We build driverless trucks for warehouses and sell them through dealers, who install and service them. They want an automated low-lift pallet truck for point-to-point runs indoors, in the middle of the price range.

1. Carry 1,500 kg, with its centre 600 mm from the forks' heel. The loaded pallet is up to 1,400 mm high.
2. Take plastic pallets 1,000 mm wide, 940 deep and 150 high. They stand on three runners, 45 mm wide outside and 84 in the middle, with openings 108 mm high. A pallet may stand anywhere in its side play.
3. Lift the runners at least 80 mm off the floor, in 4 s or less when laden.
4. Travel laden at 1.6 m/s or more. Stop within 2 m when somebody steps into the way.
5. Stay within 1,750 mm long, 850 wide and 2,200 high, with an outer turning radius of 1,500 mm at most.
6. Weigh no more than 450 kg with battery, for upper floors and goods lifts.
7. Run on 48 V through an 8-hour shift. It may top up at our dealers' 60 A docks, whose sprung contacts reach the truck's right side 280 and 340 mm above the floor. A truck with a flat battery must be chargeable where it stands.
8. Find its way without wires or marks in the floor, with the load on board.
9. Keep its grip on dry concrete that dips up to 8 mm across the truck's width.
10. Work among people, to ISO 3691-4.
11. Let a dealer change wheels, brake and battery with hand tools.
12. We expect 300 a year. Cost matters, and tooling must pay back at that number.

The designer's answer:

**Where 1,500 kg goes**

The load decides the layout. A counterbalanced truck is ruled out first: with an axle right at the heel and all its mass 600 mm ahead of it, it would still need 1,500 kg of its own to balance the pallet. I have 450. So the forks need rollers near their tips, on the floor between the pallet's runners.

The nose could stand on two drive wheels, steered by their speed difference. With the two fork rollers that makes four hard points, and an 8 mm dip would unload one of them. It also doubles gear case, motor and brake. I take one steered drive wheel on the centreline and two sprung castors. Each castor moves 10 mm up or down. Its spring gives 28 N/mm × 12 mm = 336 N on a level floor and still 56 N at the bottom of its travel. The drive wheel takes the rest, about 2.7 kN empty.

With the forks fully raised, the wheelbase is 1,061 mm and the load's centre lies 874 mm behind the steering axis. Each fork roller gets 1,500 × 874 / 1,061 / 2 = 618 kg, and some 30 kg of truck. The pallet has 56 mm of side play, which adds 1,500 × 56 / 383 = 219 kg to one side. That makes about 870 kg on a bought roller, 85 × 110 mm, rated 1,000.

**Raising heel and tips together**

A mast alone can't carry this. Its guide rollers are 206 mm apart, so the load would put 14.7 kN × 659 / 206 = 47 kN on each level, 23.5 kN a roller, against a rating of 12. A cylinder in each fork would need a flow divider to keep the two level. I use one upright cylinder at the heel and a linkage that pushes the fork rollers down as the carriage rises.

Links from the chassis turn two bell cranks on the carriage. The cranks push rods under the blades, and the rods swing the roller arms. The arms are 148 mm long on the roller's side and 35 on the rod's. The pallet comes to bear after 23 mm of lift, where the levers multiply the roller's force by 4.4: 6.1 kN gives 27 kN in each rod, and a pallet standing aside gives 36. A 25.4 mm bar, 744 mm between pins, buckles at 77 kN. The cranks' 40 mm shaft is 42CrMo4 and sees about 41 kN × 31 mm / 6,283 mm³ = 202 MPa.

The blades are 6.35 mm plate bent to channels, 177 wide and 75 deep. Lowered, they stand at 85 mm and enter the 108 mm opening. The roller, as high as that, stands in a window of the blade.

The cylinder lifts payload and carriage, 15.7 kN. A 40 mm piston needs 125 bar for that, and 3 l/min moves it at 40 mm/s. A bought 840 W pack delivers this; its check valve holds the load.

**A drive that turns inside the chassis**

At 1,900 kg and 2% rolling resistance the truck needs 373 N. A 1,570 W servo gives 5 N m. Two spur stages, 4:1 and 5:1, make that 90 N m at the wheel after losses, or 782 N at the 230 mm tyre, at 1.8 m/s.

A motor in line with the wheel would reach 37.5 + 130 + 57.4 = 225 mm from the steering axis with its brake, before any gears. The bulkhead stands 164 mm away. So I fold the motor back above the wheel, and the unit sweeps 162 mm. The wheel is overhung on the axle's flange and held by five M10 screws, so it comes off without opening the gear case.

A fixed brake torque doesn't suit both an empty and a full truck. I estimate that about 1,250 N at the tread would lift an empty truck's fork rollers. I choose a spring brake that the lift's oil pressure reinforces: 5 N m alone, 16 N m at full load. Through 20:1 that is 870 N empty and 2,780 N laden. With the forks raised, 5.3 kN rests on the laden truck's drive wheel; such a stop tips about 1.9 kN more onto it, 7.2 in all, against a rating of 10.8. Laden braking is also the gears' worst case: 3.8 kN on module 2 teeth 22 mm wide, about 285 MPa at the root, which asks for case-hardened steel.

For steering, take the wheel's 5.3 kN at a friction of 0.6, as if it all acted at the tyre's edge: 119 N m. A 400 W servo, a 35:1 planetary gearbox and a 20:123 gear pair give 245. The ring gear is also the turntable, on a crossed roller bearing with a static rating of 50.9 kN. Braking tilts it with 2.8 kN × 0.43 m, an equivalent load of about 25 kN. The motor's cables rise through the bearing into a slack coil of two turns.

**Seeing past the load**

A lifted pallet reaches 1,492 mm. The navigation lidar must look over it, so it hangs at about 1,680 mm. A single central post would hide the view straight back. Two posts of rectangular tube, 430 mm apart, leave a gap to look through and hide 24° on each side. Inside them run the cables of the head and of the rear scanners.

For people there are four safety scanners. Two at the nose corners look out 174 mm above the floor. Two hang under the posts and look back and sideways at 47 mm, beneath the raised load. The lowered heel plate shuts off their view back, so the truck travels with its forks raised and creeps at 0.3 m/s otherwise. A contact bumper goes round the nose.

**Making 300 a year**

No casting or press tool pays here. Chassis and carriage are mostly laser-cut plate, welded; bearing and pin seats are finished by machine. Covers are bent sheet. Only the hood has a tool, for vacuum-forming ABS, and so it gets 3° of draft and round edges. The gear case is milled from aluminium plate. Pins are turned, hardened and ground. Wheels, motors, hydraulics, battery and most electronics are bought.

The welded chassis gets the cylinder and cranks first. Then the carriage is lowered into its channels, and shaft, rods and arms are pinned. Posts and castors follow. The drive unit, built on the bench, is lowered onto three seats. Battery, crossbeam, electrics and covers come last.

**Against the brief**

- Payload: not met yet. The weak spot is the pair of cheeks that join the mast rollers to the heel plate. With the pallet aside, in a turn, I estimate about 340 MPa there, which is the yield of S355. So the cheeks are cut from S690 steel, whose yield is twice that stress. Their welds still have to be worked out for it: throat, filler, preheating, and fatigue from lift after lift, in which a weld gains nothing from the stronger steel. The model below lacks these, and they must be settled before release. Then comes the test at 600 mm, ahead of all others.
- Pallet and lift: met. The upper switch stops the pump at 115 mm, which leaves 92 mm under the runners after 2.9 s.
- Speed: met nose first on the straight, 1.8 m/s; in bends the truck slows as given under stance, and forks first and in tight turns it is held to 0.3 m/s. Stopping: a ramp of 1.1 m/s² takes 1.5 m, plus reaction; to be tested.
- Stance: narrow. With the pallet aside a tall load tips at roughly 1.3 m/s² sideways, and at about 0.4 m/s² the loaded fork roller already reaches its rated 1,000 kg, so speed falls in bends: the safety controller lowers its limit with the steering angle, to √(0.2 × 2) = 0.6 m/s at a radius of 2 m, as an 8 mm dip under one roller counts for another 9.81 × 8 / 383 = 0.2 m/s². To be tested, the roller's load included.
- Size: met, 1,555 × 766 × 1,910 mm. Turning radius: met, 1,317 mm with the forks down.
- Mass: met, about 400 kg.
- Shift: not met on one charge. The battery holds 48 V × 46 Ah = 2.2 kWh. Driving laden a third of the time takes about 3.4 kWh, so the truck needs nearly half an hour at the dock. To be tested.
- Dock and flat battery: met. The contacts sit at 280 and 340 mm, and a portable charger's socket works with everything switched off.
- Navigation: view over the load met; guidance to be tested.
- Floor: not met yet when the brake stops a laden truck forks first; the rest is to be tested. In an 8 mm dip the castors take 0.45 kN more and leave an empty truck's drive wheel 2.67 − 0.45 = 2.2 kN. A stop forks first shifts 0.59 × 870 / 1,250 = 0.4 of that to the fork rollers, and the other 1.8 kN holds 1,080 N at a friction of 0.6, more than the spring brake's 870 N. Laden, such a stop leaves the wheel about 5.3 − 0.45 − 1.9 = 2.9 kN, which holds only 1.7 kN against the brake's 2.78, so it slides. The brake's 16 N m must come down, and the laden stop nose first be worked out again with the lower torque. Springs twice as stiff would leave the empty truck's wheel about 1.1 kN, and the brake might make it slide. The soft ones steady the truck less, which the stance test must cover.
- ISO 3691-4: to be assessed. The rear two scanners also look sideways, through a slot in the skirt beside each post; if they only looked back, a wedge there, about 250 mm long at the body, would stay unseen. The corner between the slots still hides about 20°, and all that stays hidden has to be mapped.
- Service: drive wheel, brake and battery strap are held by screws, the fork rollers by axles with circlips; all these changes are to be tried by a dealer.
- Cost: not costed. Parts, labour and the payback of the hood's tool at 300 a year are still to be worked out.

design.py (build123d, millimetres) builds the pieces and their assembly, and ends with product, the parts list, where each made piece names the folder of its shop programs. Its other words: bodies: what moves as one, the first standing still; joins: how the copies of a body hold; joints: a tree, each at 0 in the pose drawn; stops: copies that meet at the end of a range; loops: pins that close a linkage; couples: gears, screws, belts and cables; rolls: how it runs on the floor; springs: their two ends; cables: drawn only; order: each copy with the way it comes from, and how far; show: about six seconds of the product at work; along: threaded on before the wire is fixed; carries: the load of its use; yearly: how many are made in a year; spec: the ratings, loads, sizes and flows of such a product; drives: what moves each axis; tools: tool points with their payload; unit: two parts of one bought reducer or screw; tolerances: datums, sizes and fits that matter, by piece. Part 1 of 5:

FILE: design.py
"""Driverless low-lift pallet truck with a sensor portal: 1,500 kg, 48 V, one steered drive wheel.

x runs across, +y toward the nose, the forks toward -y; y = 0 is the back of the posts.
"""

from functools import cache
from math import acos, asin, atan2, cos, degrees, dist, exp, hypot, pi, radians, sin, sqrt, tan

from build123d import *


# ---- Stock and standards
T1, T2, T3, T5, T6, T8, T10, T13, T16, T19 = 1.52, 1.9, 3.04, 4.76, 6.35, 7.94, 9.53, 12.7, 15.88, 19.05
CLEAR = {3: 3.4, 4: 4.5, 5: 5.5, 6: 6.6, 8: 9, 10: 11, 16: 16.5}
PITCH = {3: 0.5, 4: 0.7, 5: 0.8, 6: 1, 8: 1.25, 10: 1.5, 12: 1, 16: 2}  # M12 is the sensors' fine thread
CLINCH_HOLE = 6.4  # self-clinching nut M5
CIRCLIP = {16: (15.2, 1, 1.1), 20: (19, 1.2, 1.3), 30: (28.6, 1.5, 1.6), 40: (37.5, 1.75, 1.85)}  # DIN 471: groove, ring, slot
CIRCLIP_LUGS = {16: (2.2, 3.7, 1.7, 3.3), 20: (2.6, 4, 2, 3.6), 30: (3.5, 5, 2, 4.2), 40: (4.4, 6, 2.5, 5)}  # ring's width, lug, plier hole, gap
KEY = {5: (5, 3, 2.3), 6: (6, 3.5, 2.8), 10: (8, 5, 3.3)}  # DIN 6885 by width: height, depth in shaft, depth in hub
PIN_PLAY, PIN_HEAD, PIN_FLOAT, PIN_END, PIN_TIGHT, PIN_SEAT = 0.05, 3, 0.8, 3.5, 0.05, 6
JIG_PLAY = 0.25  # of a pin in two lugs that are reamed first and welded on a mandrel
BEARING_FIT, HOUSING_FIT, GEAR_FIT = 0.01, 0.02, 0.01  # k5 seats; N7 housings; keyed gears, which are pressed on cold
SENSOR_HOLE, SENSOR_GAP, RIVET_HOLE, RIVET_HEAD = 12.5, 2, 11, 1.5  # M12 sensors; blind rivet nuts M8
GROMMET_HOLE, GROMMET_RIM, GROMMET_LIP = 30, 7, 2.2
AXLE_SEAT, LID_SEAT, COUNTER_SEAT, ROLLER_SEAT = (80, 18), (62, 16), (40, 12), (47, 14)  # bearings 6208, 6206, 6203 and 6204: outside, width
SNAP_D, SNAP_T, SNAP_GROOVE = 67.7, 1.7, 3.28  # 6206 NR to ISO 464: its snap ring, and from the bearing's face to the near edge of the groove
SNAP_OUT = SNAP_GROOVE + SNAP_T  # how far the bearing stands out of the face that the ring lies on
EDGE_BREAK = 0.3  # brushed onto cut edges that a hand meets, where the blank is too large to tumble
SIDES = (-1, 1)
PX, NX, PY, NY, PZ, NZ = (1, 0, 0), (-1, 0, 0), (0, 1, 0), (0, -1, 0), (0, 0, 1), (0, 0, -1)

# ---- Plan of the housing: straight sides, round corners, two facets and a round nose
HALF, CORNER_Y, CORNER_R = 355, 180, 70
FACET_ANGLE, NOSE_R = 54, 200
FACET = (HALF - CORNER_R) * cos(radians(FACET_ANGLE)) + CORNER_Y * sin(radians(FACET_ANGLE)) + CORNER_R

# ---- Portal
POST_W, POST_D, POST_WALL, POST_R, POST_X = 139.7, 88.9, T5, 6, 215
POST_MID = POST_X + POST_W / 2
BEAM_HALF, BEAM_BACK, BEAM_END, BEAM_FRONT, BEAM_FLAT = 365, -5, 93, 210, 150
BEAM_TOP, BEAM_MID, BEAM_LOW, DROP_X = 1860, 1742, 1695, 180
POST_TOP = BEAM_TOP - T3 - T10
POST_CAP_HOLES = [(x, 0) for x in (-40, 40)]
POST_INLET, POST_OUTLET_Z = (260, 800), 1800
LIGHT_W, LIGHT_H, LIGHT_END, LIGHT_LEAD = 10, 22, 340, (-110, BEAM_FRONT - 6.5)
CAP_HALF, CAP_BACK, CAP_FRONT, CAP_H, CAP_WALL = 150, 82, BEAM_FRONT - LIGHT_W - 3, 20, 4
CAP_MID = (CAP_BACK + CAP_FRONT) / 2
CAP_HOLES = [(s * 138, CAP_MID + k * 45) for s in SIDES for k in SIDES]
HATCH_Y, HATCH_W, HATCH_L = 116, 298, 152
HATCH_HOLES = [(s * 161, HATCH_Y + k * 50) for s in SIDES for k in SIDES]
SIGN_HALF, SIGN_TOP, SHELF_Z, SHELF_END = 75, 1910, 1740, 370
SIGN_HOLES = [(s * 55, z) for s in SIDES for z in (1795, 1835)]
LIDAR_Y, CAMERA_Y, CAMERA_EARS, HEAD_INLET_Z, PLUG_HOLE, PLUG_OUT = 285, 345, 58, 1815, 20, 10
LIDAR_HOLES = [(s * 22, k * 22) for s in SIDES for k in SIDES]

# ---- Chassis
GROUND, FLOOR_TOP, SKIRT_TOP, SKIRT_GAP, SKIRT_STEP = 25, 110, 130, 0.5, 95
SKIRT_OUT = SKIRT_GAP + T5
BUMPER_OUT, BUMPER_LOW, BUMPER_SCREWS, BUMPER_SCREW_Z = 28, 90, (-100, 90), 118
BUMPER_LEAD = (110, FLOOR_TOP + 9)  # along the left facet and up
REAR_Y, REAR_TOP = -1, 376
MAST_Y, CHANNEL_W, CHANNEL_H, CHANNEL_WALL, CHANNEL_LOW = 28, 76.2, 31.75, 7.938, 270
BULK_Y = MAST_Y + CHANNEL_W / 2
WALL_X, WALL_FRONT, DECK_Z = 202, 195, 660
WALL_OUT, DECK_TOP = WALL_X + T13, DECK_Z + T13
WING_Y, WING_END = POST_D + RIVET_HEAD, 322
WING_HOLES = [(x, z) for x in (245, 311) for z in (140, 400, 635)]
DECK_HOLES = [(s * (WALL_X + T13 / 2), y) for s in SIDES for y in (118, 148, 178)]
DECK_SLOT, DECK_SLOT_SIZE = (0, 368), (120, 44)  # way of the drive's cables

# Sprung castors. They steady the truck with 336 N each; the rest of the nose's load, and of the payload's share, is on the drive wheel.
CASTOR = (282.5, 150)
CASTOR_D, CASTOR_W, CASTOR_TRAIL, CASTOR_H, CASTOR_STEM = 75, 35, 22, FLOOR_TOP - T13, 25
TRAVEL, COLUMN_D, COLUMN_FOOT, SLEEVE_L, SLEEVE_D, COLLAR_H, BUSH_FLANGE = 10, 30, 12, 120, 42, 8, 2
SPRING_OD, SPRING_WIRE, SPRING_FREE, SPRING_L, SPRING_COILS = 60, 6.5, 76, 64, 4.25
SLEEVE_Z, BRACKET_Z = CASTOR_H + COLUMN_FOOT + TRAVEL + BUSH_FLANGE, CASTOR_H + SPRING_L + COLLAR_H
COLUMN_L, COLUMN_WASHER = COLUMN_FOOT + SLEEVE_L + 2 * (BUSH_FLANGE + TRAVEL), 4

# Safety laser scanners, type 3 to IEC 61496, of the compact size 80 x 80. Heights count from the base; the plug swivels to the back or to the base.
SCANNER_W, SCANNER_H, SCANNER_BODY, SCANNER_BEAM, SCANNER_HOLES, SCANNER_BACK_Z = 80, 86, 44, 62, [(s * 28, 0) for s in SIDES], 32
SCANNER_PLUG_D, SCANNER_PLUG, SCANNER_PLUG_Z = 12, 14, 12

# Floor scanners. Each window runs from a corner onto the nose, so that the two fields meet ahead of the bumper.
SCANNER_ALONG, SCANNER_IN = 41, 46
WINDOW_OVER, WINDOW_CORNER, WINDOW_X = 20, 42, 70  # over the beam; the angle at which it ends on the corner's round; its end on the nose
NICHE_WALL = [(100, 37), (78, -4), (44, -42), (-44, -42), (-80, 10), (-215, 35)]  # from the scanner, along the facet and outward
NICHE_H, NICHE_HOLES = 100, [(-54, 28), (54, 28)]

# Flank scanners. One hangs head down under each post and looks astern, under the raised forks and along the load's side, and sideways through the skirt.
FLANK_X, FLANK_Y, FLANK_Z, FLANK_ROOM = 311, 42, FLOOR_TOP - 1, 3
FLANK_BACK = FLANK_Y + SCANNER_W / 2
FLANK_SLOT, FLANK_SLOT_H = (POST_X + 12, 350), 26  # in the rear plate
SIDE_SLOT = (10, 92)  # in the skirt, along y and of the same height
HANGER_W, HANGER_FOOT, HANGER_HOLES = 72, 31, [(s * 22, 23) for s in SIDES]  # from the middle of the scanner's back

# ---- Covers
COVER_BACK, COVER_TOP, COVER_CORNER, COVER_SCREWS = 156, 965, 23, (-100, 0)
SIDE_X, SIDE_SCREW_X, SIDE_SCREWS, SEAM = HALF - 2, 337, (280, 580, 885), 0.6
HOOD_LOW, HOOD_TOP, HOOD_CREASE, HOOD_SLOPE, HOOD_DRAFT, HOOD_EDGE, HOOD_WALL = 915, 1148, 157, 30, 3, 24, 3.8
HOOD_HOLES = [(x, 112) for x in (-270, -90, 90, 270)]
SCREEN_DOWN, SCREEN_HOLES = 118, [(s * 37.5, k * 37.5) for s in SIDES for k in SIDES]  # VESA 75
STOP_PLACES, KEY_PLACE, RESET_PLACE, BUTTON_HOLE = [(s * 200, 50) for s in SIDES], (180, 125), (-180, 125), 22.5  # across and down the console
PANEL_Y = POST_D + T1
PANEL_HOLES, PALLET_CAMERA_Z = [(s * 300, 700) for s in SIDES], 1124
SPEAKER_ALONG, SPEAKER_Z, SPEAKER_HOLES = 70, 830, [(s * 30, k * 30) for s in SIDES for k in SIDES]
CHARGE_Y, CHARGE_Z, CHARGE_EARS = 125, 310, 72
INLET_Z, INLET_D, INLET_L, INLET_EARS = 830, 34, 30, 29  # socket for a portable charger, above the charging block

# ---- Lift. Heights on the carriage are those of the lowered forks.
STROKE, LIFT = 120, 78
HEEL_HALF, HEEL_Y, HEEL_T, HEEL_TOP = 360, -12, T19, 300
GUARD_HALF, GUARD_FRONT, GUARD_TOP, GUARD_SCREWS = 211, 83, 700, (340, 620)
FORK_X, FORK_W, FORK_TOP, FORK_DEEP, FORK_L, FORK_BEND = 186.5, 177, 85, 75, 1070, 8
FORK_HEEL = HEEL_Y - HEEL_T
FORK_TIP = FORK_HEEL - FORK_L
TONGUE_L, TONGUE_HALF, TIP_HALF, NOSE_H, NOSE_BACK = 130, 69, 38, 28, 8
TIP_SENSOR_Z, HEEL_CABLE_X, HEEL_CABLE_D, PALLET_SENSOR = FORK_TOP - T6 - NOSE_H / 2, 117, 14, (-70, 135)
CONDUIT_D, CONDUIT_WALL, CONDUIT_L, CONDUIT_Y = 11.112, 2.2, 840, FORK_HEEL - 60
CONDUIT_X = FORK_X - FORK_W / 2 + T6 + CONDUIT_D / 2
CHEEK_OUT, CHEEK_T, CHEEK_FRONT, CHEEK_EYE, ROLLER_ZS, MAST_SHIM, MAST_STUD_L = 158.7, T19, 57, 35, (302, 508), 1, 42
CHEEK_X, CHEEK_MID = CHEEK_OUT - CHEEK_T, CHEEK_OUT - CHEEK_T / 2
FLAG_LOW = 420  # notch in the cheeks that the stroke switches read
STROKE_SWITCHES = [(s * CHEEK_MID, FLAG_LOW + STROKE - s * 5) for s in SIDES]
RAM_Z, RAM_CLOSED, RAM_EYE_W, RAM_PORT = 290, 295, 25, 48
LUG_X, LUG_EYE, YOKE_Z, YOKE_W, YOKE_H = 13, 24, 612, 57.15, 31.75
HOSE_X, HOSE_BEND, PACK_PORT, PACK_HOLES = 70, 75, (150, 580), [(125, 625), (175, 625)]
GAUGE_PORT, PILOT_BEND = (15, 42, -8), 20  # the brake's hose leaves the power pack on the cylinder's side of the check valve
LOOP_HOLE, LOOP_R, LOOP_LOW, LOOP_TOP = (-42, 560), 33, 400, 500  # the forks' cable loop

# Linkage, in y and z
ROD_X, CRANK_Z, CRANK_LONG, CRANK_SHORT, LINK_L, ANCHOR = 180, 100, 170, 43, 150, (130, 300)
PIVOT, ARM_LONG, ARM_SHORT, ARM_ANGLE, ARM_GAP = (-715, 29), 148, 35, 110, 113
ARM_X = FORK_X + 5  # the arm stands off the blade's middle, to pass the conduit
ROLLER_D, ROLLER_W, ROLLER_WINDOW, HUB_D, HUB_L = 85, 110, (126, 70), 31.75, 160
ROD_D, HEAD_L, HEAD_PIN, NUT_H, STUD_L = 25.4, 38.1, 13, 8, 75
CRANK_T, CRANK_BUSH, LINK_T, LINK_GAP = T19, 20, T6, 0.5
CLEVIS_W, CLEVIS_H, CLEVIS_NOSE, CLEVIS_GAP, CLEVIS_SLOT, CLEVIS_BOSS = 31.75, 26, 16, CRANK_BUSH + 0.4, 40, 32
SHAFT_D, SHAFT_CLIP, CRANK_SPACER, SET_SCREW_L = 40, ROD_X + CRANK_BUSH / 2 + 0.1, 11.1, 16
CRANK_HUB, CRANK_EYE = 33, 21
LINK_GRIP, CLEVIS_GRIP, ARM_GRIP, RAM_GRIP = CRANK_T + 2 * (LINK_GAP + LINK_T), CLEVIS_W - 0.6, ARM_GAP + 2 * T13, 2 * (LUG_X + T16)

# ---- Drive unit. Places across (x) count from the steering axis.
STEER_Y, WHEEL_D, WHEEL_W, RIM_D = 243, 230, 75, 190
WHEEL_SEAT, WEB, WHEEL_PILOT, WHEEL_HOLES, FLANGE_D = 14, 16, 45, (80, 5), 100  # the wheel's face: pilot 45, 5 x M10 on 80
AXLE_Z = WHEEL_D / 2
FAST = (1.5, 25, 100)  # module, pinion, gear
SLOW = (2, 17, 85)
SLEW = (2, 20, 123)
BACKLASH = 0.12
COUNTER_Z = AXLE_Z + SLOW[0] * (SLOW[1] + SLOW[2]) / 2
MOTOR_Z = COUNTER_Z + FAST[0] * (FAST[1] + FAST[2]) / 2
CASE_X, CASE_FLOOR, CASE_W, CASE_HALF, CASE_LOW, CASE_TOP, LID_TOP = 41, 25, 72, 95, 19, 405, 385
FAST_X, FAST_W, SLOW_X, SLOW_W = 68, 16, 86, 22
LID_HOLES = [(s * y, z) for s in SIDES for y, z in ((72, 44), (84, 172), (76, 285), (45, 368))]
LID_DOWELS, NIPPLE, LID_HEADS = [(-84, 255), (84, 320)], (0, 275), (11, 6.5)
DOWEL_PLAY, LID_SLOT_L, LID_SLOT_DEEP = 0.03, 8, 11.5  # dowels are tight in the gear case, and a slip fit in the lid's slot and in the ring gear
PORT_D, PORT_PITCH, PORT_PLUG_L, PORT_PLUG_KEY = 16, 1.5, 10, 8  # taper screw plug DIN 906 M16 x 1.5
GEAR_BORE, GEAR_KEY, COUNTER_KEY, BRAKE_KEY, STEERING_KEY, LID_FLOAT, PULLER_PCD = 32, 45, 14, 18, 36, 0.3, 80
LID_BEARING_X = CASE_X + CASE_W + T16 + SNAP_OUT - LID_SEAT[1]
AXLE_BEARING_X, AXLE_CLIP, GEAR_KEY_X = CASE_X - 0.5, LID_BEARING_X + LID_SEAT[1], (FAST_X + LID_BEARING_X) / 2
BEARING_CAP_D, BEARING_CAP_H, BEARING_CAP_PCD, CLIP_ROOM = 94, 14, 80, (50, 11)
SEAL_D, PINION_WAY, RELIEF, PILOT_DEEP, TURNTABLE_HEADS = 55, 47, (32, 2), 6, (18, 11)
MOTOR_SQUARE, MOTOR_L, MOTOR_FLANGE, MOTOR_PILOT, MOTOR_PCD = 130, 130, 12, 110, 145
BRAKE_D, BRAKE_L, BRAKE_PCD, BRAKE_FLANGE, ENCODER_EARS = 128, 57.4, 112, 9, 26
TURRET_LEADS = CASE_TOP - 13 - MOTOR_Z  # from the motor's axis up to where its leads run under the ring gear
BRAKE_PORT = (TURRET_LEADS, -18, 42)  # oil elbow, in the brake's own frame
CASE_SCREWS, CASE_DOWELS = [(x, s * y) for x, y in ((54, 83), (82, 58), (100, 24)) for s in SIDES], [(52, s * 30) for s in SIDES]
RING_H, RING_HUB, RING_SEAT, CABLE_BORE = 31, 9, 19, 60
SLEW_D, SLEW_OD, SLEW_H, SLEW_INNER, SLEW_OUTER, SLEW_HOLES = 80, 165, 22, 97, 148, 10
SPIGOT_T = 3
SLEW_Z = CASE_TOP + RING_SEAT
DRIVE_DECK_Z = SLEW_Z + SLEW_H + SPIGOT_T
DRIVE_DECK_TOP = DRIVE_DECK_Z + T16
PINION_ANGLE, PINION_W, PINION_L, PINION_DROP, GEARBOX_L, GEARBOX_PCD, STEER_MOTOR_L = 225, 22, 38, 50, 72, 70, 95
ZERO_SWITCH, TARGET_H = (102, 0), 5.3
COIL_R, COIL_TURNS, COIL_PITCH = 71, 2, 24
PAD_X, PAD_W, PAD_L, PAD_SCREWS, PAD_DOWEL = 208, 70, 76, [(s * 21, 0) for s in SIDES], (0, 22)
LEDGE_HALF, LEDGE_FRONT, LEDGE_SCREWS = 60, 114, [(s * 40, 100) for s in SIDES]
DRIVE_DECK_SCREWS = [(s * PAD_X + x, y) for s in SIDES for x, y in PAD_SCREWS] + [(x, y - STEER_Y) for x, y in LEDGE_SCREWS]
DRIVE_DECK_DOWELS = [(s * PAD_X + PAD_DOWEL[0], PAD_DOWEL[1]) for s in SIDES]

# ---- Electrics
BATTERY_W, BATTERY_D, BATTERY_H, BATTERY_Y = 340, 210, 200, 212
STRAP_Y, STRAP_W, STRAP_FOOT, STRAP_SCREW, STRAP_GAP = 150, 60, 199, 188, 3.5
STRAP_HOLES = [(s * STRAP_SCREW, STRAP_Y + k * 16) for s in SIDES for k in SIDES]
BATTERY_Z = DECK_TOP + T2
BATTERY_TOP = BATTERY_Z + BATTERY_H
BATTERY_PLUGS = {"plus": (70, 270), "minus": (130, 270), "charge": (140, 240), "data": (-110, 225)}
SPACER_L, PLATE_T, PLATE_HALF, PLATE_LOW, PLATE_TOP = 5, T6, 310, 885, 1115
PLATE_HOLES = [(s * 298, z) for s in SIDES for z in (897, 1103)]
PLATE_Y = PANEL_Y + SPACER_L + PLATE_T
EAR, EAR_T, SOCKET_H = 10, 3, 8
SAFETY_SOCKETS = ("bumper", "left scanner", "steering", "steering encoder", "steering angle", "wheel encoder", "right scanner", "left tip", "right tip", "brake", "traction", "wheel speed",
                  "left stop", "reset", "right stop", "contactor", "board", "computer", "left flank", "right flank", "pilot")
COMPUTER_SOCKETS = ("steering", "speaker", "battery", "traction", "antenna", "board", "safety", "lidar", "camera", "screen", "pallet camera")
# Units on the electrical plate: middle (x, z), width, height, depth, and sockets (x, z from the middle, diameter)
UNITS = {
    "safety": ((-240, 1047), 110, 100, 32, {name: (18 * (k % 6) - 45, 20 * (k // 6) - 38, 11) for k, name in enumerate(SAFETY_SOCKETS)}),
    "computer": ((-87, 1058), 150, 90, 48, {name: (24 * (k % 6) - 60, 24 * (k // 6) - 28, 11) for k, name in enumerate(COMPUTER_SOCKETS)}),
    "converter": ((186, 1040), 76, 60, 30, {"out": (-27, -14, 12), "minus": (-9, -14, 10), "key": (9, -14, 10), "precharge": (27, -14, 10)}),
    "precharge": ((272, 1045), 46, 66, 26, {"in": (-10, -19, 10), "out": (10, -19, 10)}),
    "steering": ((-240, 950), 110, 80, 35, {"safety": (-36, 20, 12), "computer": (0, 20, 12), "supply": (36, 20, 14), "encoder": (-18, -18, 11), "motor": (18, -18, 14)}),
    "traction": ((-87, 948), 150, 100, 45, {"safety": (-50, 28, 12), "computer": (-10, 28, 12), "supply": (40, 24, 20), "encoder": (-50, -22, 11), "motor": (50, -18, 20)}),
    "fuse": ((26, 950), 30, 90, 32, {"battery": (0, -28, 14), "out": (0, 8, 14), "key": (0, 32, 11)}),
    "contactor": ((92, 945), 56, 70, 60, {"in": (-14, 13, 14), "out": (14, 13, 14), "coil": (0, -20, 10)}),
    "charge": ((161, 955), 40, 90, 44, {"battery": (0, 5, 18), "collector": (-10, -28, 18), "inlet": (10, -28, 18), "coil": (0, 32, 10)}),
    "junction": ((250, 950), 90, 90, 40, {"plus": (-28, 8, 14), "minus": (-28, -25, 14), "traction": (-28, 32, 18), "steering": (0, 30, 14), "pump": (16, -12, 18), "converter": (30, 12, 10),
                                          "precharge": (30, 32, 10)}),
}
BOARD, BOARD_W, BOARD_H, BOARD_T, STANDOFF_L = (68, 1058), 130, 90, 1.6, 16
BOARD_HOLES = [(x, k * 40) for x in (-60, 10.5, 60) for k in SIDES]
# Plugs of the interface board, in the board's own x and y
BOARD_PLUGS = {"supply": (-44, -34), "pump": (-25, -34), "valve": (-4, -34), "charge": (24, -34), "lamp": (45, -34), "zero": (-44, 34), "down": (-25, 34), "up": (-4, 34), "pallet": (28, 34),
               "computer": (55, 12), "safety": (55, -12)}
PLUG_H = 11

# ---- Load
PALLET_W, PALLET_L, PALLET_H, PALLET_DECK, PALLET_Y, RUNNER, MID_RUNNER = 1000, 940, 150, 42, -730, 45, 84
CARTON_W, CARTON_L, CARTON_H = 990, 930, 576
PALLET_Z = FORK_TOP + LIFT + PALLET_DECK - PALLET_H


# ---- Places

def polar(r, angle, about=(0, 0)):
    return (about[0] + r * cos(radians(angle)), about[1] + r * sin(radians(angle)))


def ring_of(d, count, start=0):
    return [polar(d / 2, start + 360 * k / count) for k in range(count)]


def bearing_to(a, b):
    return degrees(atan2(b[1] - a[1], b[0] - a[0]))


def meeting(a, ra, b, rb, turn):
    """The pin that is ra from a and rb from b; turn says on which side of the line between them."""
    d = dist(a, b)
    return polar(ra, bearing_to(a, b) + turn * degrees(acos((ra * ra + d * d - rb * rb) / (2 * ra * d))), a)


def crank_pins(lift):
    """Link pin and rod pin of the bell crank at that lift."""
    shaft = (MAST_Y, CRANK_Z + lift)
    link = meeting(shaft, CRANK_LONG, ANCHOR, LINK_L, -1)
    return link, polar(CRANK_SHORT, bearing_to(shaft, link) - 90, shaft)


def facing(point, way, across=None):
    """A place whose own z points that way."""
    return Plane(point, x_dir=across or (PY if abs(way[0]) > 0.99 else PX), z_dir=way).location


def lengthwise(x):
    """For a plate drawn in y and z, with its first face at x."""
    return facing((x, 0, 0), PX)


def crosswise(y):
    """For a plate drawn in x and z, with its front face at y."""
    return facing((0, y, 0), NY)


def flanking(side, x, thickness):
    return lengthwise(x if side > 0 else -x - thickness)


def athwart(side, y, thickness):
    """For a plate drawn in x and z for the right side; the left one is turned over."""
    return crosswise(y + thickness) if side > 0 else facing((0, y, 0), PY, NX)


def inward(side, x, point):
    return facing((side * x, *point), (-side, 0, 0))


def outward(side, x, point):
    return facing((side * x, *point), (side, 0, 0))


def on_facet(side, along, z, out=0):
    """A place on a slanted front facet, looking out; along counts toward the corner."""
    c, s = polar(1, FACET_ANGLE)
    return facing((side * (c * (FACET + out) + s * along), s * (FACET + out) - c * along, z), (side * c, s, 0), (-s, side * c, 0))


def on_console(x, down, out=0):
    """A place on the hood's sloping face."""
    c, s = polar(1, HOOD_SLOPE)
    return facing((x, HOOD_CREASE + c * down + s * out, HOOD_TOP - s * down + c * out), (0, s, c))


def on_plate(x, z, out=0):
    return facing((x, PLATE_Y + out, z), PY, NX)


def on_shaft(x, z, way=PX):
    """A place on a shaft of the drive; keys and one tooth point up."""
    return facing((x, STEER_Y, z), way, PZ)


CRANK, PIVOT_UP = (MAST_Y, CRANK_Z + LIFT), (PIVOT[0], PIVOT[1] + LIFT)
LINK_PIN, CLEVIS_PIN = crank_pins(LIFT)
ROD_L = dist(crank_pins(0)[1], polar(ARM_SHORT, 180 - ARM_ANGLE + degrees(asin((PIVOT[1] - ROLLER_D / 2) / ARM_LONG)), PIVOT))
ARM_PIN = meeting(PIVOT_UP, ARM_SHORT, CLEVIS_PIN, ROD_L, 1)
ARM_TURN = bearing_to(PIVOT_UP, ARM_PIN) + ARM_ANGLE - 180
ROLLER = polar(ARM_LONG, 180 + ARM_TURN, PIVOT_UP)
BAR_START = CLEVIS_SLOT + CLEVIS_BOSS + 2 * NUT_H + 10  # from the clevis pin; 10 of free thread levels the forks
BAR_L = round(ROD_L - BAR_START - (HEAD_L - HEAD_PIN), 2)
PINION = polar(SLEW[0] * (SLEW[1] + SLEW[2]) / 2, PINION_ANGLE)
PINION_TURN = 180 + PINION_ANGLE + 180 / SLEW[1] + PINION_ANGLE % (360 / SLEW[2]) * SLEW[2] / SLEW[1]
CRANK_TURN, LINK_TURN, ROD_TURN = bearing_to(CRANK, LINK_PIN), bearing_to(LINK_PIN, ANCHOR), bearing_to(ARM_PIN, CLEVIS_PIN)
SCANNERS = [Pos(on_facet(s, SCANNER_ALONG, FLOOR_TOP + T2, -SCANNER_IN).position) * Rot(0, 0, s * (FACET_ANGLE - 90)) for s in SIDES]
NOSE_Y = (FACET - NOSE_R) / sin(radians(FACET_ANGLE))  # centre of the nose's round


# ---- Sketches and features that several pieces share

def outline(*corners):
    """A polygon; a third number rounds that corner."""
    with BuildSketch() as sketch:
        with BuildLine():
            Polyline(*[c[:2] for c in corners], close=True)
        make_face()
        for corner in corners:
            if len(corner) > 2 and corner[2]:
                fillet(sketch.vertices().sort_by_distance((*corner[:2], 0))[0], corner[2])
    face = sketch.face()
    return Sketch([face if face.normal_at().Z > 0 else -face])


def both_sides(*corners):
    """The corners of a right half, followed by their mirror images."""
    return [*corners, *[(-c[0], *c[1:]) for c in reversed(corners) if c[0]]]


def belt(*bosses):
    """The outline that a string takes round bosses (x, y, radius), given anticlockwise."""
    ways = [bearing_to(a, b) - degrees(acos((a[2] - b[2]) / dist(a[:2], b[:2]))) for a, b in zip(bosses, bosses[1:] + bosses[:1])]
    with BuildSketch() as sketch:
        with BuildLine():
            for k, (boss, after) in enumerate(zip(bosses, bosses[1:] + bosses[:1])):
                CenterArc(boss[:2], boss[2], ways[k - 1], (ways[k] - ways[k - 1]) % 360)
                Line(polar(boss[2], ways[k], boss), polar(after[2], ways[k], after))
        make_face()
    return sketch.sketch


def strip(points, thickness, radius):
    """The section of a bent sheet: points follow one face, and the metal lies to their left."""
    ways = [bearing_to(a, b) for a, b in zip(points, points[1:])]
    near, far = [], []
    for k, point in enumerate(points):
        before, after = ways[max(k - 1, 0)], ways[min(k, len(ways) - 1)]
        turn = (after - before + 180) % 360 - 180
        near.append((*point, (radius + thickness * (turn > 0)) * (abs(turn) > 1)))
        far.append((*polar(thickness / cos(radians(turn / 2)), before + turn / 2 + 90, point), (radius + thickness * (turn < 0)) * (abs(turn) > 1)))
    return outline(*near, *reversed(far))


def bow(out, back):
    """The housing's plan, grown by out, from y = back to the nose."""
    c, s = polar(1, FACET_ANGLE)
    return outline(*both_sides((HALF + out, back), (HALF + out, (FACET + out - c * (HALF + out)) / s, CORNER_R + out), (0, (FACET + out) / s, NOSE_R + out)))


def section(*corners):
    """Half the section of a round piece, as diameters and heights."""
    return Plane.XZ * outline(*[(c[0] / 2, *c[1:]) for c in corners])


def teeth(module, count):
    """The outline of involute teeth of 20 degrees, the first on +x."""
    r, step = module * count / 2, 360 / count
    base, root, tip = r * cos(radians(20)), r - 1.25 * module, r + module
    involute = lambda radius: degrees(tan(acos(base / radius)) - acos(base / radius))
    half = lambda radius: degrees((pi * module - BACKLASH) / (4 * r)) + involute(r) - involute(max(radius, base))
    flank = lambda side, radius: polar(radius, side * half(radius))
    with BuildLine() as tooth:
        for side in SIDES:
            ThreePointArc(flank(side, max(root, base)), flank(side, r), flank(side, tip))
            if root < base:
                Line(flank(side, root), flank(side, base))
        ThreePointArc(flank(-1, tip), (tip, 0), flank(1, tip))
        ThreePointArc(flank(1, root), polar(root, step / 2), polar(root, step - half(root)))
    return Wire([edge.rotate(Axis.Z, step * k) for k in range(count) for edge in tooth.edges()])


def holes(d, *places):
    """Through holes along z."""
    with Locations(*places):
        Hole(d / 2)


def bores(d, depth, *places):
    """Holes of that depth, each going in against its place's z."""
    with Locations(*places):
        Cylinder(d / 2, depth, align=(Align.CENTER, Align.CENTER, Align.MAX), mode=Mode.SUBTRACT)


def bosses(d, height, *places):
    with Locations(*places):
        Cylinder(d / 2, height, align=(Align.CENTER, Align.CENTER, Align.MIN))


def block(xs, ys, zs, mode=Mode.ADD):
    with Locations(tuple((a + b) / 2 for a, b in (xs, ys, zs))):
        Box(*(abs(b - a) for a, b in (xs, ys, zs)), mode=mode)


def break_edges(sheet, thickness, size):
    """Breaks all that is cut so far, on both faces of a sheet. With no size the sheet stays as cut."""
    across = lambda edge: edge.geom_type != GeomType.CIRCLE and abs(edge.length - thickness) < 0.02
    cut = [face for face in sheet.faces() if any(map(across, face.edges()))]
    if size:
        chamfer([edge for face in cut for edge in face.edges() if not across(edge)], size)


def in_plan(place, points):
    return [tuple((place * Pos(point)).position)[:2] for point in points]


def hub_keyway(bore, width, zs):
    block((0, bore / 2 + KEY[width][2]), (-width / 2, width / 2), zs, Mode.SUBTRACT)


def shaft_keyway(d, width, length, z):
    with BuildSketch(Plane((d / 2 - KEY[width][1], 0, z), x_dir=PZ, z_dir=PX)) as slot:
        SlotOverall(length, width)
    extrude(slot.sketch, amount=width, mode=Mode.SUBTRACT)


def groove(d, seat, z):
    """Corners of a circlip groove that starts at z."""
    floor, _, slot = CIRCLIP[d]
    return [(seat, z), (floor, z), (floor, z + slot), (seat, z + slot)]


# ---- Chassis weldment

def make_floor_plate():
    """The post stands on the rim of the notch, in which the flank scanner hangs."""
    inner, front = FLANK_X - SCANNER_W / 2 - FLANK_ROOM, FLANK_BACK + FLANK_ROOM
    with BuildPart() as plate:
        extrude(bow(SKIRT_GAP, REAR_Y), amount=T13)
        extrude(outline((WALL_OUT, REAR_Y), (inner, REAR_Y), (inner, front, 5), (400, front), (400, 400), (175, 400), (175, 222, 20), (WALL_OUT, 182)), amount=T13, mode=Mode.INTERSECT)
        holes(SPRING_OD + 6, CASTOR)
        holes(10, *in_plan(SCANNERS[1], SCANNER_HOLES))  # room for the scanner's screw heads
        holes(5, *in_plan(SCANNERS[1], NICHE_HOLES), *in_plan(Pos(FLANK_X, FLANK_BACK), HANGER_HOLES))
    return plate.part


def make_side_wall(broken=EDGE_BREAK):
    """The knee carries a pad of the drive deck; the bell crank works in the cut-out at the back."""
    back, knee, front = BULK_Y - CHANNEL_W, DRIVE_DECK_Z - T16, STEER_Y + PAD_L / 2
    with BuildPart() as wall:
        extrude(outline((BULK_Y, GROUND), (180, GROUND, 10), (180, 225, 30), (front, 335, 20), (front, knee), (WALL_FRONT, knee, 8),
                        (WALL_FRONT, DECK_Z), (back, DECK_Z), (back, CHANNEL_LOW), (BULK_Y, CHANNEL_LOW)), amount=T13)
        holes(30, ANCHOR)
        holes(40, PACK_PORT)
        holes(CLEAR[10], *PACK_HOLES)
        break_edges(wall, T13, broken)
        bores(6, 12, *[facing((y, DECK_Z, T13 / 2), PY) for x, y in DECK_HOLES if x > 0])
    return wall.part


def make_bulkhead(broken=EDGE_BREAK):
    with BuildPart() as plate:
        extrude(outline(*both_sides((WALL_X, GROUND), (WALL_X, 45), (ROD_X - 22, 45, 6), (ROD_X - 22, 262, 6), (WALL_X, 262), (WALL_X, DECK_Z))), amount=T13)
        holes(GROMMET_HOLE, (HOSE_X, PACK_PORT[1]), LOOP_HOLE)
        break_edges(plate, T13, broken)
        holes(12, *STROKE_SWITCHES)
    return plate.part


def make_guide_channel():
    with BuildPart() as channel:
        block((-CHANNEL_W / 2, CHANNEL_W / 2), (0, CHANNEL_H), (0, DECK_Z - CHANNEL_LOW))
        block((CHANNEL_WALL - CHANNEL_W / 2, CHANNEL_W / 2 - CHANNEL_WALL), (CHANNEL_WALL, CHANNEL_H), (0, DECK_Z), Mode.SUBTRACT)
    return channel.part


def make_wing_plate():
    with BuildPart() as plate:
        extrude(outline((WALL_OUT, FLOOR_TOP), (WING_END, FLOOR_TOP), (WING_END, DECK_Z, 10), (WALL_OUT, DECK_Z)), amount=T8)
        holes(CLEAR[8], *WING_HOLES)
    return plate.part


def make_rear_plate(broken=EDGE_BREAK):
    """Guards the post's foot and the gap under the raised heel plate; the flank scanner looks through its slot."""
    with BuildPart() as plate:
        extrude(outline((POST_X, GROUND, 3), (HEEL_HALF, GROUND, 3), (HEEL_HALF, REAR_TOP, 12), (POST_X, REAR_TOP, 3)), amount=T8)
        with BuildSketch():
            with Locations((sum(FLANK_SLOT) / 2, FLANK_Z - SCANNER_BEAM)):
                RectangleRounded(FLANK_SLOT[1] - FLANK_SLOT[0], FLANK_SLOT_H, 4)
        extrude(amount=T8, mode=Mode.SUBTRACT)
        break_edges(plate, T8, broken)
    return plate.part


def make_skirt(broken=EDGE_BREAK):
    with BuildPart() as skirt:
        extrude(bow(SKIRT_OUT, REAR_Y), amount=SKIRT_TOP - GROUND)
        extrude(bow(SKIRT_GAP, REAR_Y - 1), amount=SKIRT_TOP, mode=Mode.SUBTRACT)
        step = outline((REAR_Y, FLOOR_TOP - GROUND), (SKIRT_STEP - 6, FLOOR_TOP - GROUND), (SKIRT_STEP + 6, SKIRT_TOP - GROUND + 2), (REAR_Y, SKIRT_TOP - GROUND + 2))
        extrude(Plane.YZ * step, amount=2 * HALF, both=True, mode=Mode.SUBTRACT)
        with BuildSketch(Plane.YZ):  # the flank scanners' view to the side
            with Locations((sum(SIDE_SLOT) / 2, FLANK_Z - SCANNER_BEAM - GROUND)):
                RectangleRounded(SIDE_SLOT[1] - SIDE_SLOT[0], FLANK_SLOT_H, 4)
        extrude(amount=2 * HALF, both=True, mode=Mode.SUBTRACT)
        bores(8, T5, on_facet(-1, BUMPER_LEAD[0], BUMPER_LEAD[1] - GROUND, SKIRT_OUT))
        break_edges(skirt, T5, broken)
        bores(4, T5, *[on_facet(s, along, BUMPER_SCREW_Z - GROUND, SKIRT_OUT) for s in SIDES for along in BUMPER_SCREWS])
    return skirt.part


def make_foot_lug():
    with BuildPart() as lug:
        extrude(outline((BULK_Y, RAM_Z - 42), (BULK_Y, RAM_Z + 110), (BULK_Y - 10, RAM_Z + 110), (BULK_Y - 10, RAM_Z + 21, 6), (MAST_Y - LUG_EYE, RAM_Z + 21, 16),
                        (MAST_Y - LUG_EYE, RAM_Z - LUG_EYE, 16)), amount=T16)
        holes(20, (MAST_Y, RAM_Z))
        bores(6, LUG_EYE, facing((MAST_Y - LUG_EYE, RAM_Z, T16 / 2), NX))
    return lug.part


def make_anchor_lug():
    root = BULK_Y + T13
    with BuildPart() as lug:
        extrude(outline((root, ANCHOR[1] - 28), (ANCHOR[0] + 22, ANCHOR[1] - 22, 20), (ANCHOR[0] + 22, ANCHOR[1] + 16, 20), (root, ANCHOR[1] + 70)), amount=CRANK_T)
        holes(18, ANCHOR)
    return lug.part


def make_deck_pad():
    with BuildPart() as pad:
        with BuildSketch():
            RectangleRounded(PAD_W, PAD_L, 8)
        extrude(amount=T16)
        holes(10, *PAD_SCREWS)
        bores(8, 10, (*PAD_DOWEL, T16))
    return pad.part


def make_deck_ledge():
    """The drive deck's third seat, which takes the moment of driving and braking."""
    with BuildPart() as ledge:
        extrude(outline(*both_sides((LEDGE_HALF, BULK_Y + T13), (LEDGE_HALF, LEDGE_FRONT, 8))), amount=T16)
        holes(10, *LEDGE_SCREWS)
    return ledge.part


def make_castor_bracket():
    back, front = WING_Y + T8, CASTOR[1] + SPRING_OD / 2 + 1
    with BuildPart() as bracket:
        extrude(outline((WALL_OUT, back), (WING_END, back), (WING_END, front, 25), (WALL_OUT + 50, front), (WALL_OUT, front - 16)), amount=T13)
        holes(SLEEVE_D + 0.3, CASTOR)
    return bracket.part


def make_upper_deck():
    with BuildPart() as deck:
        extrude(bow(-T1, BULK_Y), amount=T13)
        extrude(outline(*both_sides((WALL_OUT, 0), (WALL_OUT, 100), (WALL_OUT + 8, 108), (WALL_OUT + 8, 205, 8), (245, 205, 8), (245, 500))), amount=T13, mode=Mode.INTERSECT)
        with BuildSketch():
            with Locations(DECK_SLOT):
                SlotOverall(*DECK_SLOT_SIZE)
            with Locations((0, BATTERY_Y)):
                RectangleRounded(240, 150, 30)
        extrude(amount=T13, mode=Mode.SUBTRACT)
        holes(CLEAR[6], *DECK_HOLES)
        holes(6, *STRAP_HOLES)
        bores(6, 16, *[on_facet(s, along, T13 / 2, -T1) for s in SIDES for along in COVER_SCREWS])
    return deck.part


# ---- Portal

def post(side):
    """The tube stands about its own middle. It carries its flank scanner's cable, and the left one those of the head too."""
    front = lambda x, z: facing((side * (x - POST_MID), POST_D / 2, z - FLOOR_TOP), PY)
    with BuildPart() as tube:
        with BuildSketch():
            RectangleRounded(POST_W, POST_D, POST_R)
            RectangleRounded(POST_W - 2 * POST_WALL, POST_D - 2 * POST_WALL, POST_R - POST_WALL, mode=Mode.SUBTRACT)
        extrude(amount=POST_TOP - FLOOR_TOP)
        bores(RIVET_HOLE, POST_WALL, *[front(x, z) for x, z in WING_HOLES])
        bores(5, POST_WALL, *[front(SIDE_SCREW_X, z) for z in SIDE_SCREWS], *[front(x, z) for x, z in PANEL_HOLES + PLATE_HOLES if x > 0])
        bores(GROMMET_HOLE, POST_WALL, front(*POST_INLET))
        if side < 0:
            bores(GROMMET_HOLE, POST_WALL, facing((POST_W / 2, 0, POST_OUTLET_Z - FLOOR_TOP), PX))
    return tube.part


def make_left_post():
    return post(-1)


def make_right_post():
    return post(1)


def make_post_cap():
    with BuildPart() as cap:
        with BuildSketch():
            RectangleRounded(POST_W - 5, POST_D - 5, 4)
        extrude(amount=T10)
        holes(8, *POST_CAP_HOLES)
    return cap.part


def beam_line(back):
    return both_sides((BEAM_HALF, back), (BEAM_HALF, BEAM_END), (BEAM_FLAT, BEAM_FRONT))


def beam_front_y(x, inset=0):
    """Where the beam's slanted front lies at x."""
    rise = (BEAM_FRONT - BEAM_END) / (BEAM_HALF - BEAM_FLAT)
    return BEAM_FRONT - rise * (x - BEAM_FLAT) - inset * hypot(1, rise)


def make_beam_back(broken=EDGE_BREAK):
    with BuildPart() as back:
        extrude(outline(*both_sides((DROP_X, BEAM_MID), (DROP_X, BEAM_LOW), (BEAM_HALF, BEAM_LOW), (BEAM_HALF, BEAM_TOP - T3))), amount=T2)
        break_edges(back, T2, broken)
    return back.part


def make_beam_front(broken=EDGE_BREAK):
    step = (DROP_X, beam_front_y(DROP_X))
    square = bearing_to((BEAM_HALF, BEAM_END), (BEAM_FLAT, BEAM_FRONT)) - 90
    with BuildPart() as front:
        extrude(strip(beam_line(BEAM_BACK + T2), T2, 2), amount=BEAM_TOP - T3 - BEAM_LOW)
        extrude(outline(*both_sides(polar(-20, square, step), polar(60, square, step))), amount=BEAM_MID - BEAM_LOW, mode=Mode.SUBTRACT)
        bores(GROMMET_HOLE, T2, facing((0, BEAM_FRONT, HEAD_INLET_Z - BEAM_LOW), PY))
        break_edges(front, T2, broken)
        bores(CLINCH_HOLE, T2, *[facing((x, BEAM_FRONT, z - BEAM_LOW), PY) for x, z in SIGN_HOLES])
    return front.part


def make_beam_top(broken=EDGE_BREAK):
    with BuildPart() as top:
        extrude(outline(*[(*corner, 2) for corner in beam_line(BEAM_BACK)]), amount=T3)
        holes(CLEAR[8], *[(s * POST_MID + x, POST_D / 2) for s in SIDES for x, _ in POST_CAP_HOLES])
        holes(CLEAR[4], *CAP_HOLES)
        holes(12, (0, CAP_MID))
        holes(6, LIGHT_LEAD)
        break_edges(top, T3, broken)
    return top.part


def make_beam_floor():
    """Closes the beam from below and steps down at each end round a post. A hand reaches the cables and the cap's screws through its opening."""
    edge, drop, bend = BEAM_HALF - T2, BEAM_MID - BEAM_LOW, 6
    level = beam_front_y(DROP_X + bend, T2)
    with BuildPart() as floor:
        extrude(Plane.XZ * strip([(-edge, 0), (-DROP_X, 0), (-DROP_X, drop), (DROP_X, drop), (DROP_X, 0), (edge, 0)], T2, 2), amount=300, both=True)
        extrude(outline(*both_sides((edge, BEAM_BACK + T2), (edge, beam_front_y(edge, T2), 3), (DROP_X + bend, level), (DROP_X - bend, level),
                                    (DROP_X - bend, beam_front_y(DROP_X - bend, T2)), (BEAM_FLAT - 0.5, BEAM_FRONT - T2, 3))), amount=drop + T2, mode=Mode.INTERSECT)
        with BuildSketch():
            with Locations(*[(s * POST_MID, POST_D / 2) for s in SIDES]):
                RectangleRounded(POST_W + 1.2, POST_D + 1.2, POST_R)
            with Locations((-POST_X, POST_D / 2)):  # passes the post's grommet
                RectangleRounded(2 * GROMMET_LIP + 2, GROMMET_HOLE + GROMMET_RIM + 4, 2)
        extrude(amount=T2, mode=Mode.SUBTRACT)
        with BuildSketch(Plane.XY.offset(drop)):
            with Locations((0, HATCH_Y)):
                RectangleRounded(HATCH_W, HATCH_L, 10)
        extrude(amount=T2, mode=Mode.SUBTRACT)
        holes(CLINCH_HOLE, *HATCH_HOLES)
    return floor.part


def make_beam_hatch(broken=EDGE_BREAK):
    with BuildPart() as hatch:
        with BuildSketch():
            with Locations((0, HATCH_Y)):
                RectangleRounded(HATCH_W + 44, HATCH_L + 16, 14)
        extrude(amount=T2)
        holes(CLEAR[5], *HATCH_HOLES)
        break_edges(hatch, T2, broken)
    return hatch.part


def make_sensor_cap():
    """Plastic, so that the radio antenna under it can see out."""
    half, deep, boss = CAP_HALF - CAP_WALL, (CAP_FRONT - CAP_BACK) / 2 - CAP_WALL, 16
    with BuildPart() as cap:
        with BuildSketch():
            RectangleRounded(2 * CAP_HALF, CAP_FRONT - CAP_BACK, 3)
        extrude(amount=CAP_H)
        extrude(outline(*both_sides((half - boss, -deep, 7), (half - boss, boss - deep, 7), (half, boss - deep, 7), (half, deep - boss, 7), (half - boss, deep - boss, 7), (half - boss, deep, 7))),
                amount=CAP_H - CAP_WALL, mode=Mode.SUBTRACT)
        bores(4, 14, *[facing((x, y - CAP_MID, 0), NZ) for x, y in CAP_HOLES])
    return cap.part


def make_name_plate():
    """Stands up ahead of the cap as the name plate. Camera and lidar hang under its shelf, and the lidar looks back under the beam; their plugs stand free on top."""
    lidar, camera = LIDAR_Y - BEAM_FRONT, CAMERA_Y - BEAM_FRONT
    with BuildPart() as plate:
        extrude(Plane.YZ * strip([(0, SIGN_TOP - SHELF_Z), (0, 0), (SHELF_END - BEAM_FRONT, 0)], T3, 4), amount=SIGN_HALF, both=True)
        bores(CLEAR[5], T3, *[facing((x, T3, z - SHELF_Z), PY) for x, z in SIGN_HOLES])
        bores(GROMMET_HOLE + GROMMET_RIM + 3, T3, facing((0, T3, HEAD_INLET_Z - SHELF_Z), PY))
        holes(PLUG_HOLE, (0, lidar), (0, camera))
        holes(CLEAR[4], *[(x, lidar + y) for x, y in LIDAR_HOLES])
        holes(CLINCH_HOLE, *[(s * CAMERA_EARS, camera) for s in SIDES])
    return plate.part

# ---- Covers

def make_front_cover(broken=EDGE_BREAK):
    """The scanners' windows run down to its lower edge, behind the skirt."""
    height = COVER_TOP - FLOOR_TOP
    with BuildPart() as cover:
        extrude(bow(0, COVER_BACK), amount=height)
        extrude(bow(-T1, COVER_BACK - 1), amount=height, mode=Mode.SUBTRACT)
        extrude(Plane.YZ * outline((COVER_BACK, 0), (500, 0), (500, height), (COVER_BACK, height, COVER_CORNER)), amount=2 * HALF, both=True, mode=Mode.INTERSECT)
        for side in SIDES:
            corner = [polar(CORNER_R + out, 90 - side * (90 - WINDOW_CORNER), (side * (HALF - CORNER_R), CORNER_Y)) for out in (-20, 20)]
            nose = [polar(NOSE_R + out, degrees(acos(side * WINDOW_X / NOSE_R)), (0, NOSE_Y)) for out in (30, -20)]
            extrude(outline(*corner, *nose), amount=T2 + SCANNER_BEAM + WINDOW_OVER, mode=Mode.SUBTRACT)
            fillet([edge for edge in cover.edges(Select.LAST) if edge.length < 2 * T1], 8)
            with BuildSketch(Plane(on_facet(side, -55, SPEAKER_Z - FLOOR_TOP)), Plane(on_facet(side, -55, 400))):
                with GridLocations(0, 16, 1, 6):
                    SlotOverall(110, 6)
            extrude(amount=-T1, mode=Mode.SUBTRACT)
            bores(CLEAR[6], T1, *[on_facet(side, along, DECK_Z + T13 / 2 - FLOOR_TOP) for along in COVER_SCREWS])
        speaker = on_facet(-1, SPEAKER_ALONG, SPEAKER_Z - FLOOR_TOP)
        bores(CLEAR[4], T1, *[speaker * Pos(p) for p in SPEAKER_HOLES])
        bores(5, T1, speaker, *[speaker * Pos(p) for p in ring_of(22, 6) + ring_of(44, 12)])
        break_edges(cover, T1, broken)
    return cover.part


def make_scanner_niche():
    """Shuts the housing behind a scanner's window, clear of its field, the link and the drive's sweep. The left one is turned over, so the plug has two holes."""
    back = min(y for _, y in NICHE_WALL)
    with BuildPart() as niche:
        extrude(strip(NICHE_WALL, T2, 3), amount=NICHE_H)
        bores(SCANNER_PLUG_D + 4, T2, *[facing((0, back, z), PY) for z in (SCANNER_PLUG_Z, NICHE_H - SCANNER_PLUG_Z)])
    return niche.part


def make_niche_floor():
    """Carries the scanner, which stands on the origin and looks along y."""
    edge, front, end, (tip, tip_y) = T2 + 2, SCANNER_IN - T1 - 1, 120, NICHE_WALL[0]
    with BuildPart() as floor:
        extrude(outline((tip - 10, front), (tip + edge, tip_y, 2), *[(x + edge, y - edge, 4) for x, y in NICHE_WALL[1:3]], *[(x - edge, y - edge, 4) for x, y in NICHE_WALL[3:5]],
                        (-end, NICHE_WALL[4][1], 4), (-end, front, 4)), amount=T2)
        holes(CLEAR[4], *SCANNER_HOLES)
        holes(CLEAR[5], *NICHE_HOLES)
    return floor.part


def make_scanner_hanger():
    """Holds a flank scanner by its back, under the floor plate. Its heel lies on the origin."""
    screws = FLANK_Z - SCANNER_BACK_Z - (FLOOR_TOP - T13)
    with BuildPart() as hanger:
        extrude(Plane.YZ * strip([(HANGER_FOOT, 0), (0, 0), (0, screws - 10)], T3, 3), amount=HANGER_W / 2, both=True)
        holes(CLEAR[5], *HANGER_HOLES)
        bores(CLEAR[4], T3, *[facing((x, T3, screws), PY) for x, _ in SCANNER_HOLES])
    return hanger.part


def make_mast_guard(broken=EDGE_BREAK):
    """Rises with the carriage, and keeps hands from the rollers and the cylinder."""
    back = HEEL_Y - T2
    with BuildPart() as guard:
        extrude(Plane.YZ * strip([(GUARD_FRONT, GUARD_TOP), (back, GUARD_TOP), (back, HEEL_TOP + 2)], T2, 2), amount=GUARD_HALF, both=True)
        bores(CLEAR[6], T2, *[facing((s * CHEEK_MID, back, z), NY) for s in SIDES for z in GUARD_SCREWS])
        break_edges(guard, T2, broken)
    return guard.part


def side_panel(side):
    line = [(side * (WING_END + 2), POST_D), (side * SIDE_X, POST_D), (side * SIDE_X, CORNER_Y - 2)]
    outside = lambda y, z: facing((side * SIDE_X, y, z - FLOOR_TOP), (side, 0, 0))
    with BuildPart() as panel:
        extrude(strip(line[::side], T1, 1.5), amount=HOOD_LOW - SEAM - FLOOR_TOP)
        bores(CLEAR[5], T1, *[facing((side * SIDE_SCREW_X, PANEL_Y, z - FLOOR_TOP), PY) for z in SIDE_SCREWS])
        if side > 0:
            bores(CLINCH_HOLE, T1, *[outside(CHARGE_Y, CHARGE_Z + k * CHARGE_EARS) for k in SIDES])
            bores(24, T1, outside(CHARGE_Y, CHARGE_Z))
            bores(CLINCH_HOLE, T1, *[outside(CHARGE_Y, INLET_Z + k * INLET_EARS) for k in SIDES])
            bores(INLET_D + 1, T1, outside(CHARGE_Y, INLET_Z))
    return panel.part


def make_left_panel():
    return side_panel(-1)


def make_right_panel():
    return side_panel(1)


def make_back_panel(broken=EDGE_BREAK):
    top = HOOD_TOP - HOOD_WALL - DECK_TOP
    with BuildPart() as panel:
        extrude(Plane.YZ * strip([(40, top), (0, top), (0, 0)], T1, 1.5), amount=WING_END, both=True)
        for side in SIDES:
            block((side * 290, side * WING_END), (0, 40), (top - 20, top), Mode.SUBTRACT)
        bores(CLEAR[5], T1, *[facing((x, T1, z - DECK_TOP), PY) for x, z in PANEL_HOLES + PLATE_HOLES])
        bores(GROMMET_HOLE + GROMMET_RIM + 3, T1, *[facing((s * POST_INLET[0], T1, POST_INLET[1] - DECK_TOP), PY) for s in SIDES])
        bores(PLUG_HOLE, T1, facing((0, T1, PALLET_CAMERA_Z - DECK_TOP), PY))
        with BuildSketch(Plane.XZ.offset(-T1)):  # vents behind the electrical plate
            with Locations((0, top - 80)):
                with GridLocations(130, 16, 3, 4):
                    SlotOverall(110, 6)
        extrude(amount=T1, mode=Mode.SUBTRACT)
        break_edges(panel, T1, broken)
        holes(CLINCH_HOLE, *[(x, y - POST_D) for x, y in HOOD_HOLES])
        bores(CLINCH_HOLE, T1, *[facing((s * CAMERA_EARS, T1, PALLET_CAMERA_Z - DECK_TOP), PY) for s in SIDES])
    return panel.part


def hood_form(inset, low=0):
    """The hood as a solid, smaller by inset; its rim lies on z = 0, and it goes on down by low."""
    top, lean = HOOD_TOP - HOOD_LOW - inset, tan(radians(HOOD_DRAFT))
    crease = HOOD_CREASE - inset * tan(radians(HOOD_SLOPE / 2))
    out = SIDE_X - HALF - inset
    with BuildPart() as form:
        loft([Pos(0, 0, z) * bow(out - lean * z, 60 + lean * z) for z in (-low, top + 10)], ruled=True)
        extrude(Plane.YZ * outline((0, -low), (480, -low), (480, top - (480 - crease) * tan(radians(HOOD_SLOPE))), (crease, top, 40 - inset), (0, top)), amount=400, both=True, mode=Mode.INTERSECT)
        roof = [face for face in form.faces() if face.normal_at().Z > 0.5]
        fillet([edge for face in roof for edge in face.edges() if abs(edge.center().X) > 30 or edge.center().Y > 400], HOOD_EDGE - inset)
    return form.part


def make_hood():
    rim = Pos(0, 0, -HOOD_LOW)
    with BuildPart() as hood:
        add(hood_form(0))
        add(hood_form(HOOD_WALL, 5), mode=Mode.SUBTRACT)
        block((-400, 400), (0, PANEL_Y), (0, 300), Mode.SUBTRACT)
        bores(CLEAR[5], 2 * HOOD_WALL, *[rim * Pos(x, y, HOOD_TOP + 1) for x, y in HOOD_HOLES])
        bores(BUTTON_HOLE, 2 * HOOD_WALL, *[rim * on_console(x, down, 1) for x, down in [*STOP_PLACES, KEY_PLACE, RESET_PLACE, (0, SCREEN_DOWN)]])
        bores(CLEAR[4], 2 * HOOD_WALL, *[rim * on_console(x, SCREEN_DOWN + y, 1) for x, y in SCREEN_HOLES])
    return hood.part


# ---- Fork carriage

def make_heel_plate(broken=EDGE_BREAK):
    notch = FORK_TOP - T6 - 1
    with BuildPart() as plate:
        extrude(outline(*both_sides((ROD_X - 21, GROUND, 2), (ROD_X - 21, notch, 4), (ROD_X + 24, notch, 4), (ROD_X + 24, GROUND, 2), (HEEL_HALF, GROUND, 5), (HEEL_HALF, HEEL_TOP, 12))), amount=HEEL_T)
        holes(HEEL_CABLE_D, *[(s * HEEL_CABLE_X, TIP_SENSOR_Z) for s in SIDES])
        break_edges(plate, HEEL_T, broken)
        holes(8, *[(s * CHEEK_MID, CRANK_Z) for s in SIDES])  # way to the shaft's set screws
        holes(12, PALLET_SENSOR)
    return plate.part


def make_fork_blade():
    """A channel whose web runs on as a tapered tongue; the load roller stands in the window when the forks are down."""
    half, low, root = FORK_W / 2, FORK_TOP - FORK_DEEP, FORK_TIP + TONGUE_L
    shoulder = FORK_TIP + (TONGUE_HALF - TIP_HALF) * (TONGUE_L - NOSE_BACK) / (half - TIP_HALF)
    with BuildPart() as blade:
        extrude(Plane.XZ.offset(-FORK_HEEL) * strip([(half, low), (half, FORK_TOP), (-half, FORK_TOP), (-half, low)], T6, FORK_BEND), amount=FORK_L - TONGUE_L)
        extrude(Plane.YZ * outline((root, low), (root + 110, low), (root, FORK_TOP - T6 - NOSE_H)), amount=FORK_W, both=True, mode=Mode.SUBTRACT)
        extrude(Plane.XY.offset(FORK_TOP - T6) * outline(*both_sides((TONGUE_HALF, root), (TONGUE_HALF, shoulder, 30), (TIP_HALF, FORK_TIP, 14))), amount=T6)
        with BuildSketch(Plane.XY.offset(FORK_TOP)):
            with Locations((0, PIVOT[0] - ARM_LONG)):
                RectangleRounded(*ROLLER_WINDOW, 8)
        extrude(amount=-T6, mode=Mode.SUBTRACT)
        bores(20, FORK_W, facing((half, *PIVOT), PX))
    return blade.part


def make_conduit():
    """Keeps the tip sensor's cable from the arm and the rod."""
    with BuildPart() as tube:
        bosses(CONDUIT_D, CONDUIT_L, (0, 0))
        holes(CONDUIT_D - 2 * CONDUIT_WALL, (0, 0))
    return tube.part


def make_fork_nose():
    """Runs out flush with the blade's flanges, so that it steers a pallet all the way onto the fork."""
    with BuildPart() as nose:
        extrude(strip(both_sides((-FORK_W / 2, TONGUE_L - 2), (1 - TIP_HALF, NOSE_BACK)), T5, 6), amount=NOSE_H)
        bores(SENSOR_HOLE, T5, facing((0, NOSE_BACK, NOSE_H / 2), NY))
    return nose.part


def make_carriage_cheek():
    flag, low, eye, top = CHEEK_FRONT - 8, CRANK_Z - CHEEK_EYE, MAST_Y + CHEEK_EYE, YOKE_Z + YOKE_H + 8
    with BuildPart() as cheek:
        extrude(outline((HEEL_Y, low), (eye, low, 30), (eye, CRANK_Z + 40, 30), (CHEEK_FRONT, CRANK_Z + 70, 30), (CHEEK_FRONT, FLAG_LOW), (flag, FLAG_LOW, 4), (flag, FLAG_LOW + STROKE, 4),
                        (CHEEK_FRONT, FLAG_LOW + STROKE), (CHEEK_FRONT, top, 6), (HEEL_Y, top, 6)), amount=CHEEK_T)
        holes(SHAFT_D, (MAST_Y, CRANK_Z))
        holes(16, *[(MAST_Y, z) for z in ROLLER_ZS])
        bores(6, MAST_Y - HEEL_Y, facing((HEEL_Y, CRANK_Z, CHEEK_T / 2), NX))  # on the side of the bore that bears no load
        bores(6, 14, *[facing((HEEL_Y, z, CHEEK_T / 2), NX) for z in GUARD_SCREWS])
    return cheek.part


def make_yoke():
    with BuildPart() as yoke:
        Box(2 * CHEEK_X, YOKE_W, YOKE_H)
    return yoke.part


def make_head_lug():
    top = YOKE_Z - RAM_Z - RAM_CLOSED
    with BuildPart() as lug:
        extrude(outline(*both_sides((LUG_EYE, -LUG_EYE, 18), (LUG_EYE, top))), amount=T16)
        holes(20, (0, 0))
        bores(6, LUG_EYE, facing((-LUG_EYE, 0, T16 / 2), NX))
    return lug.part
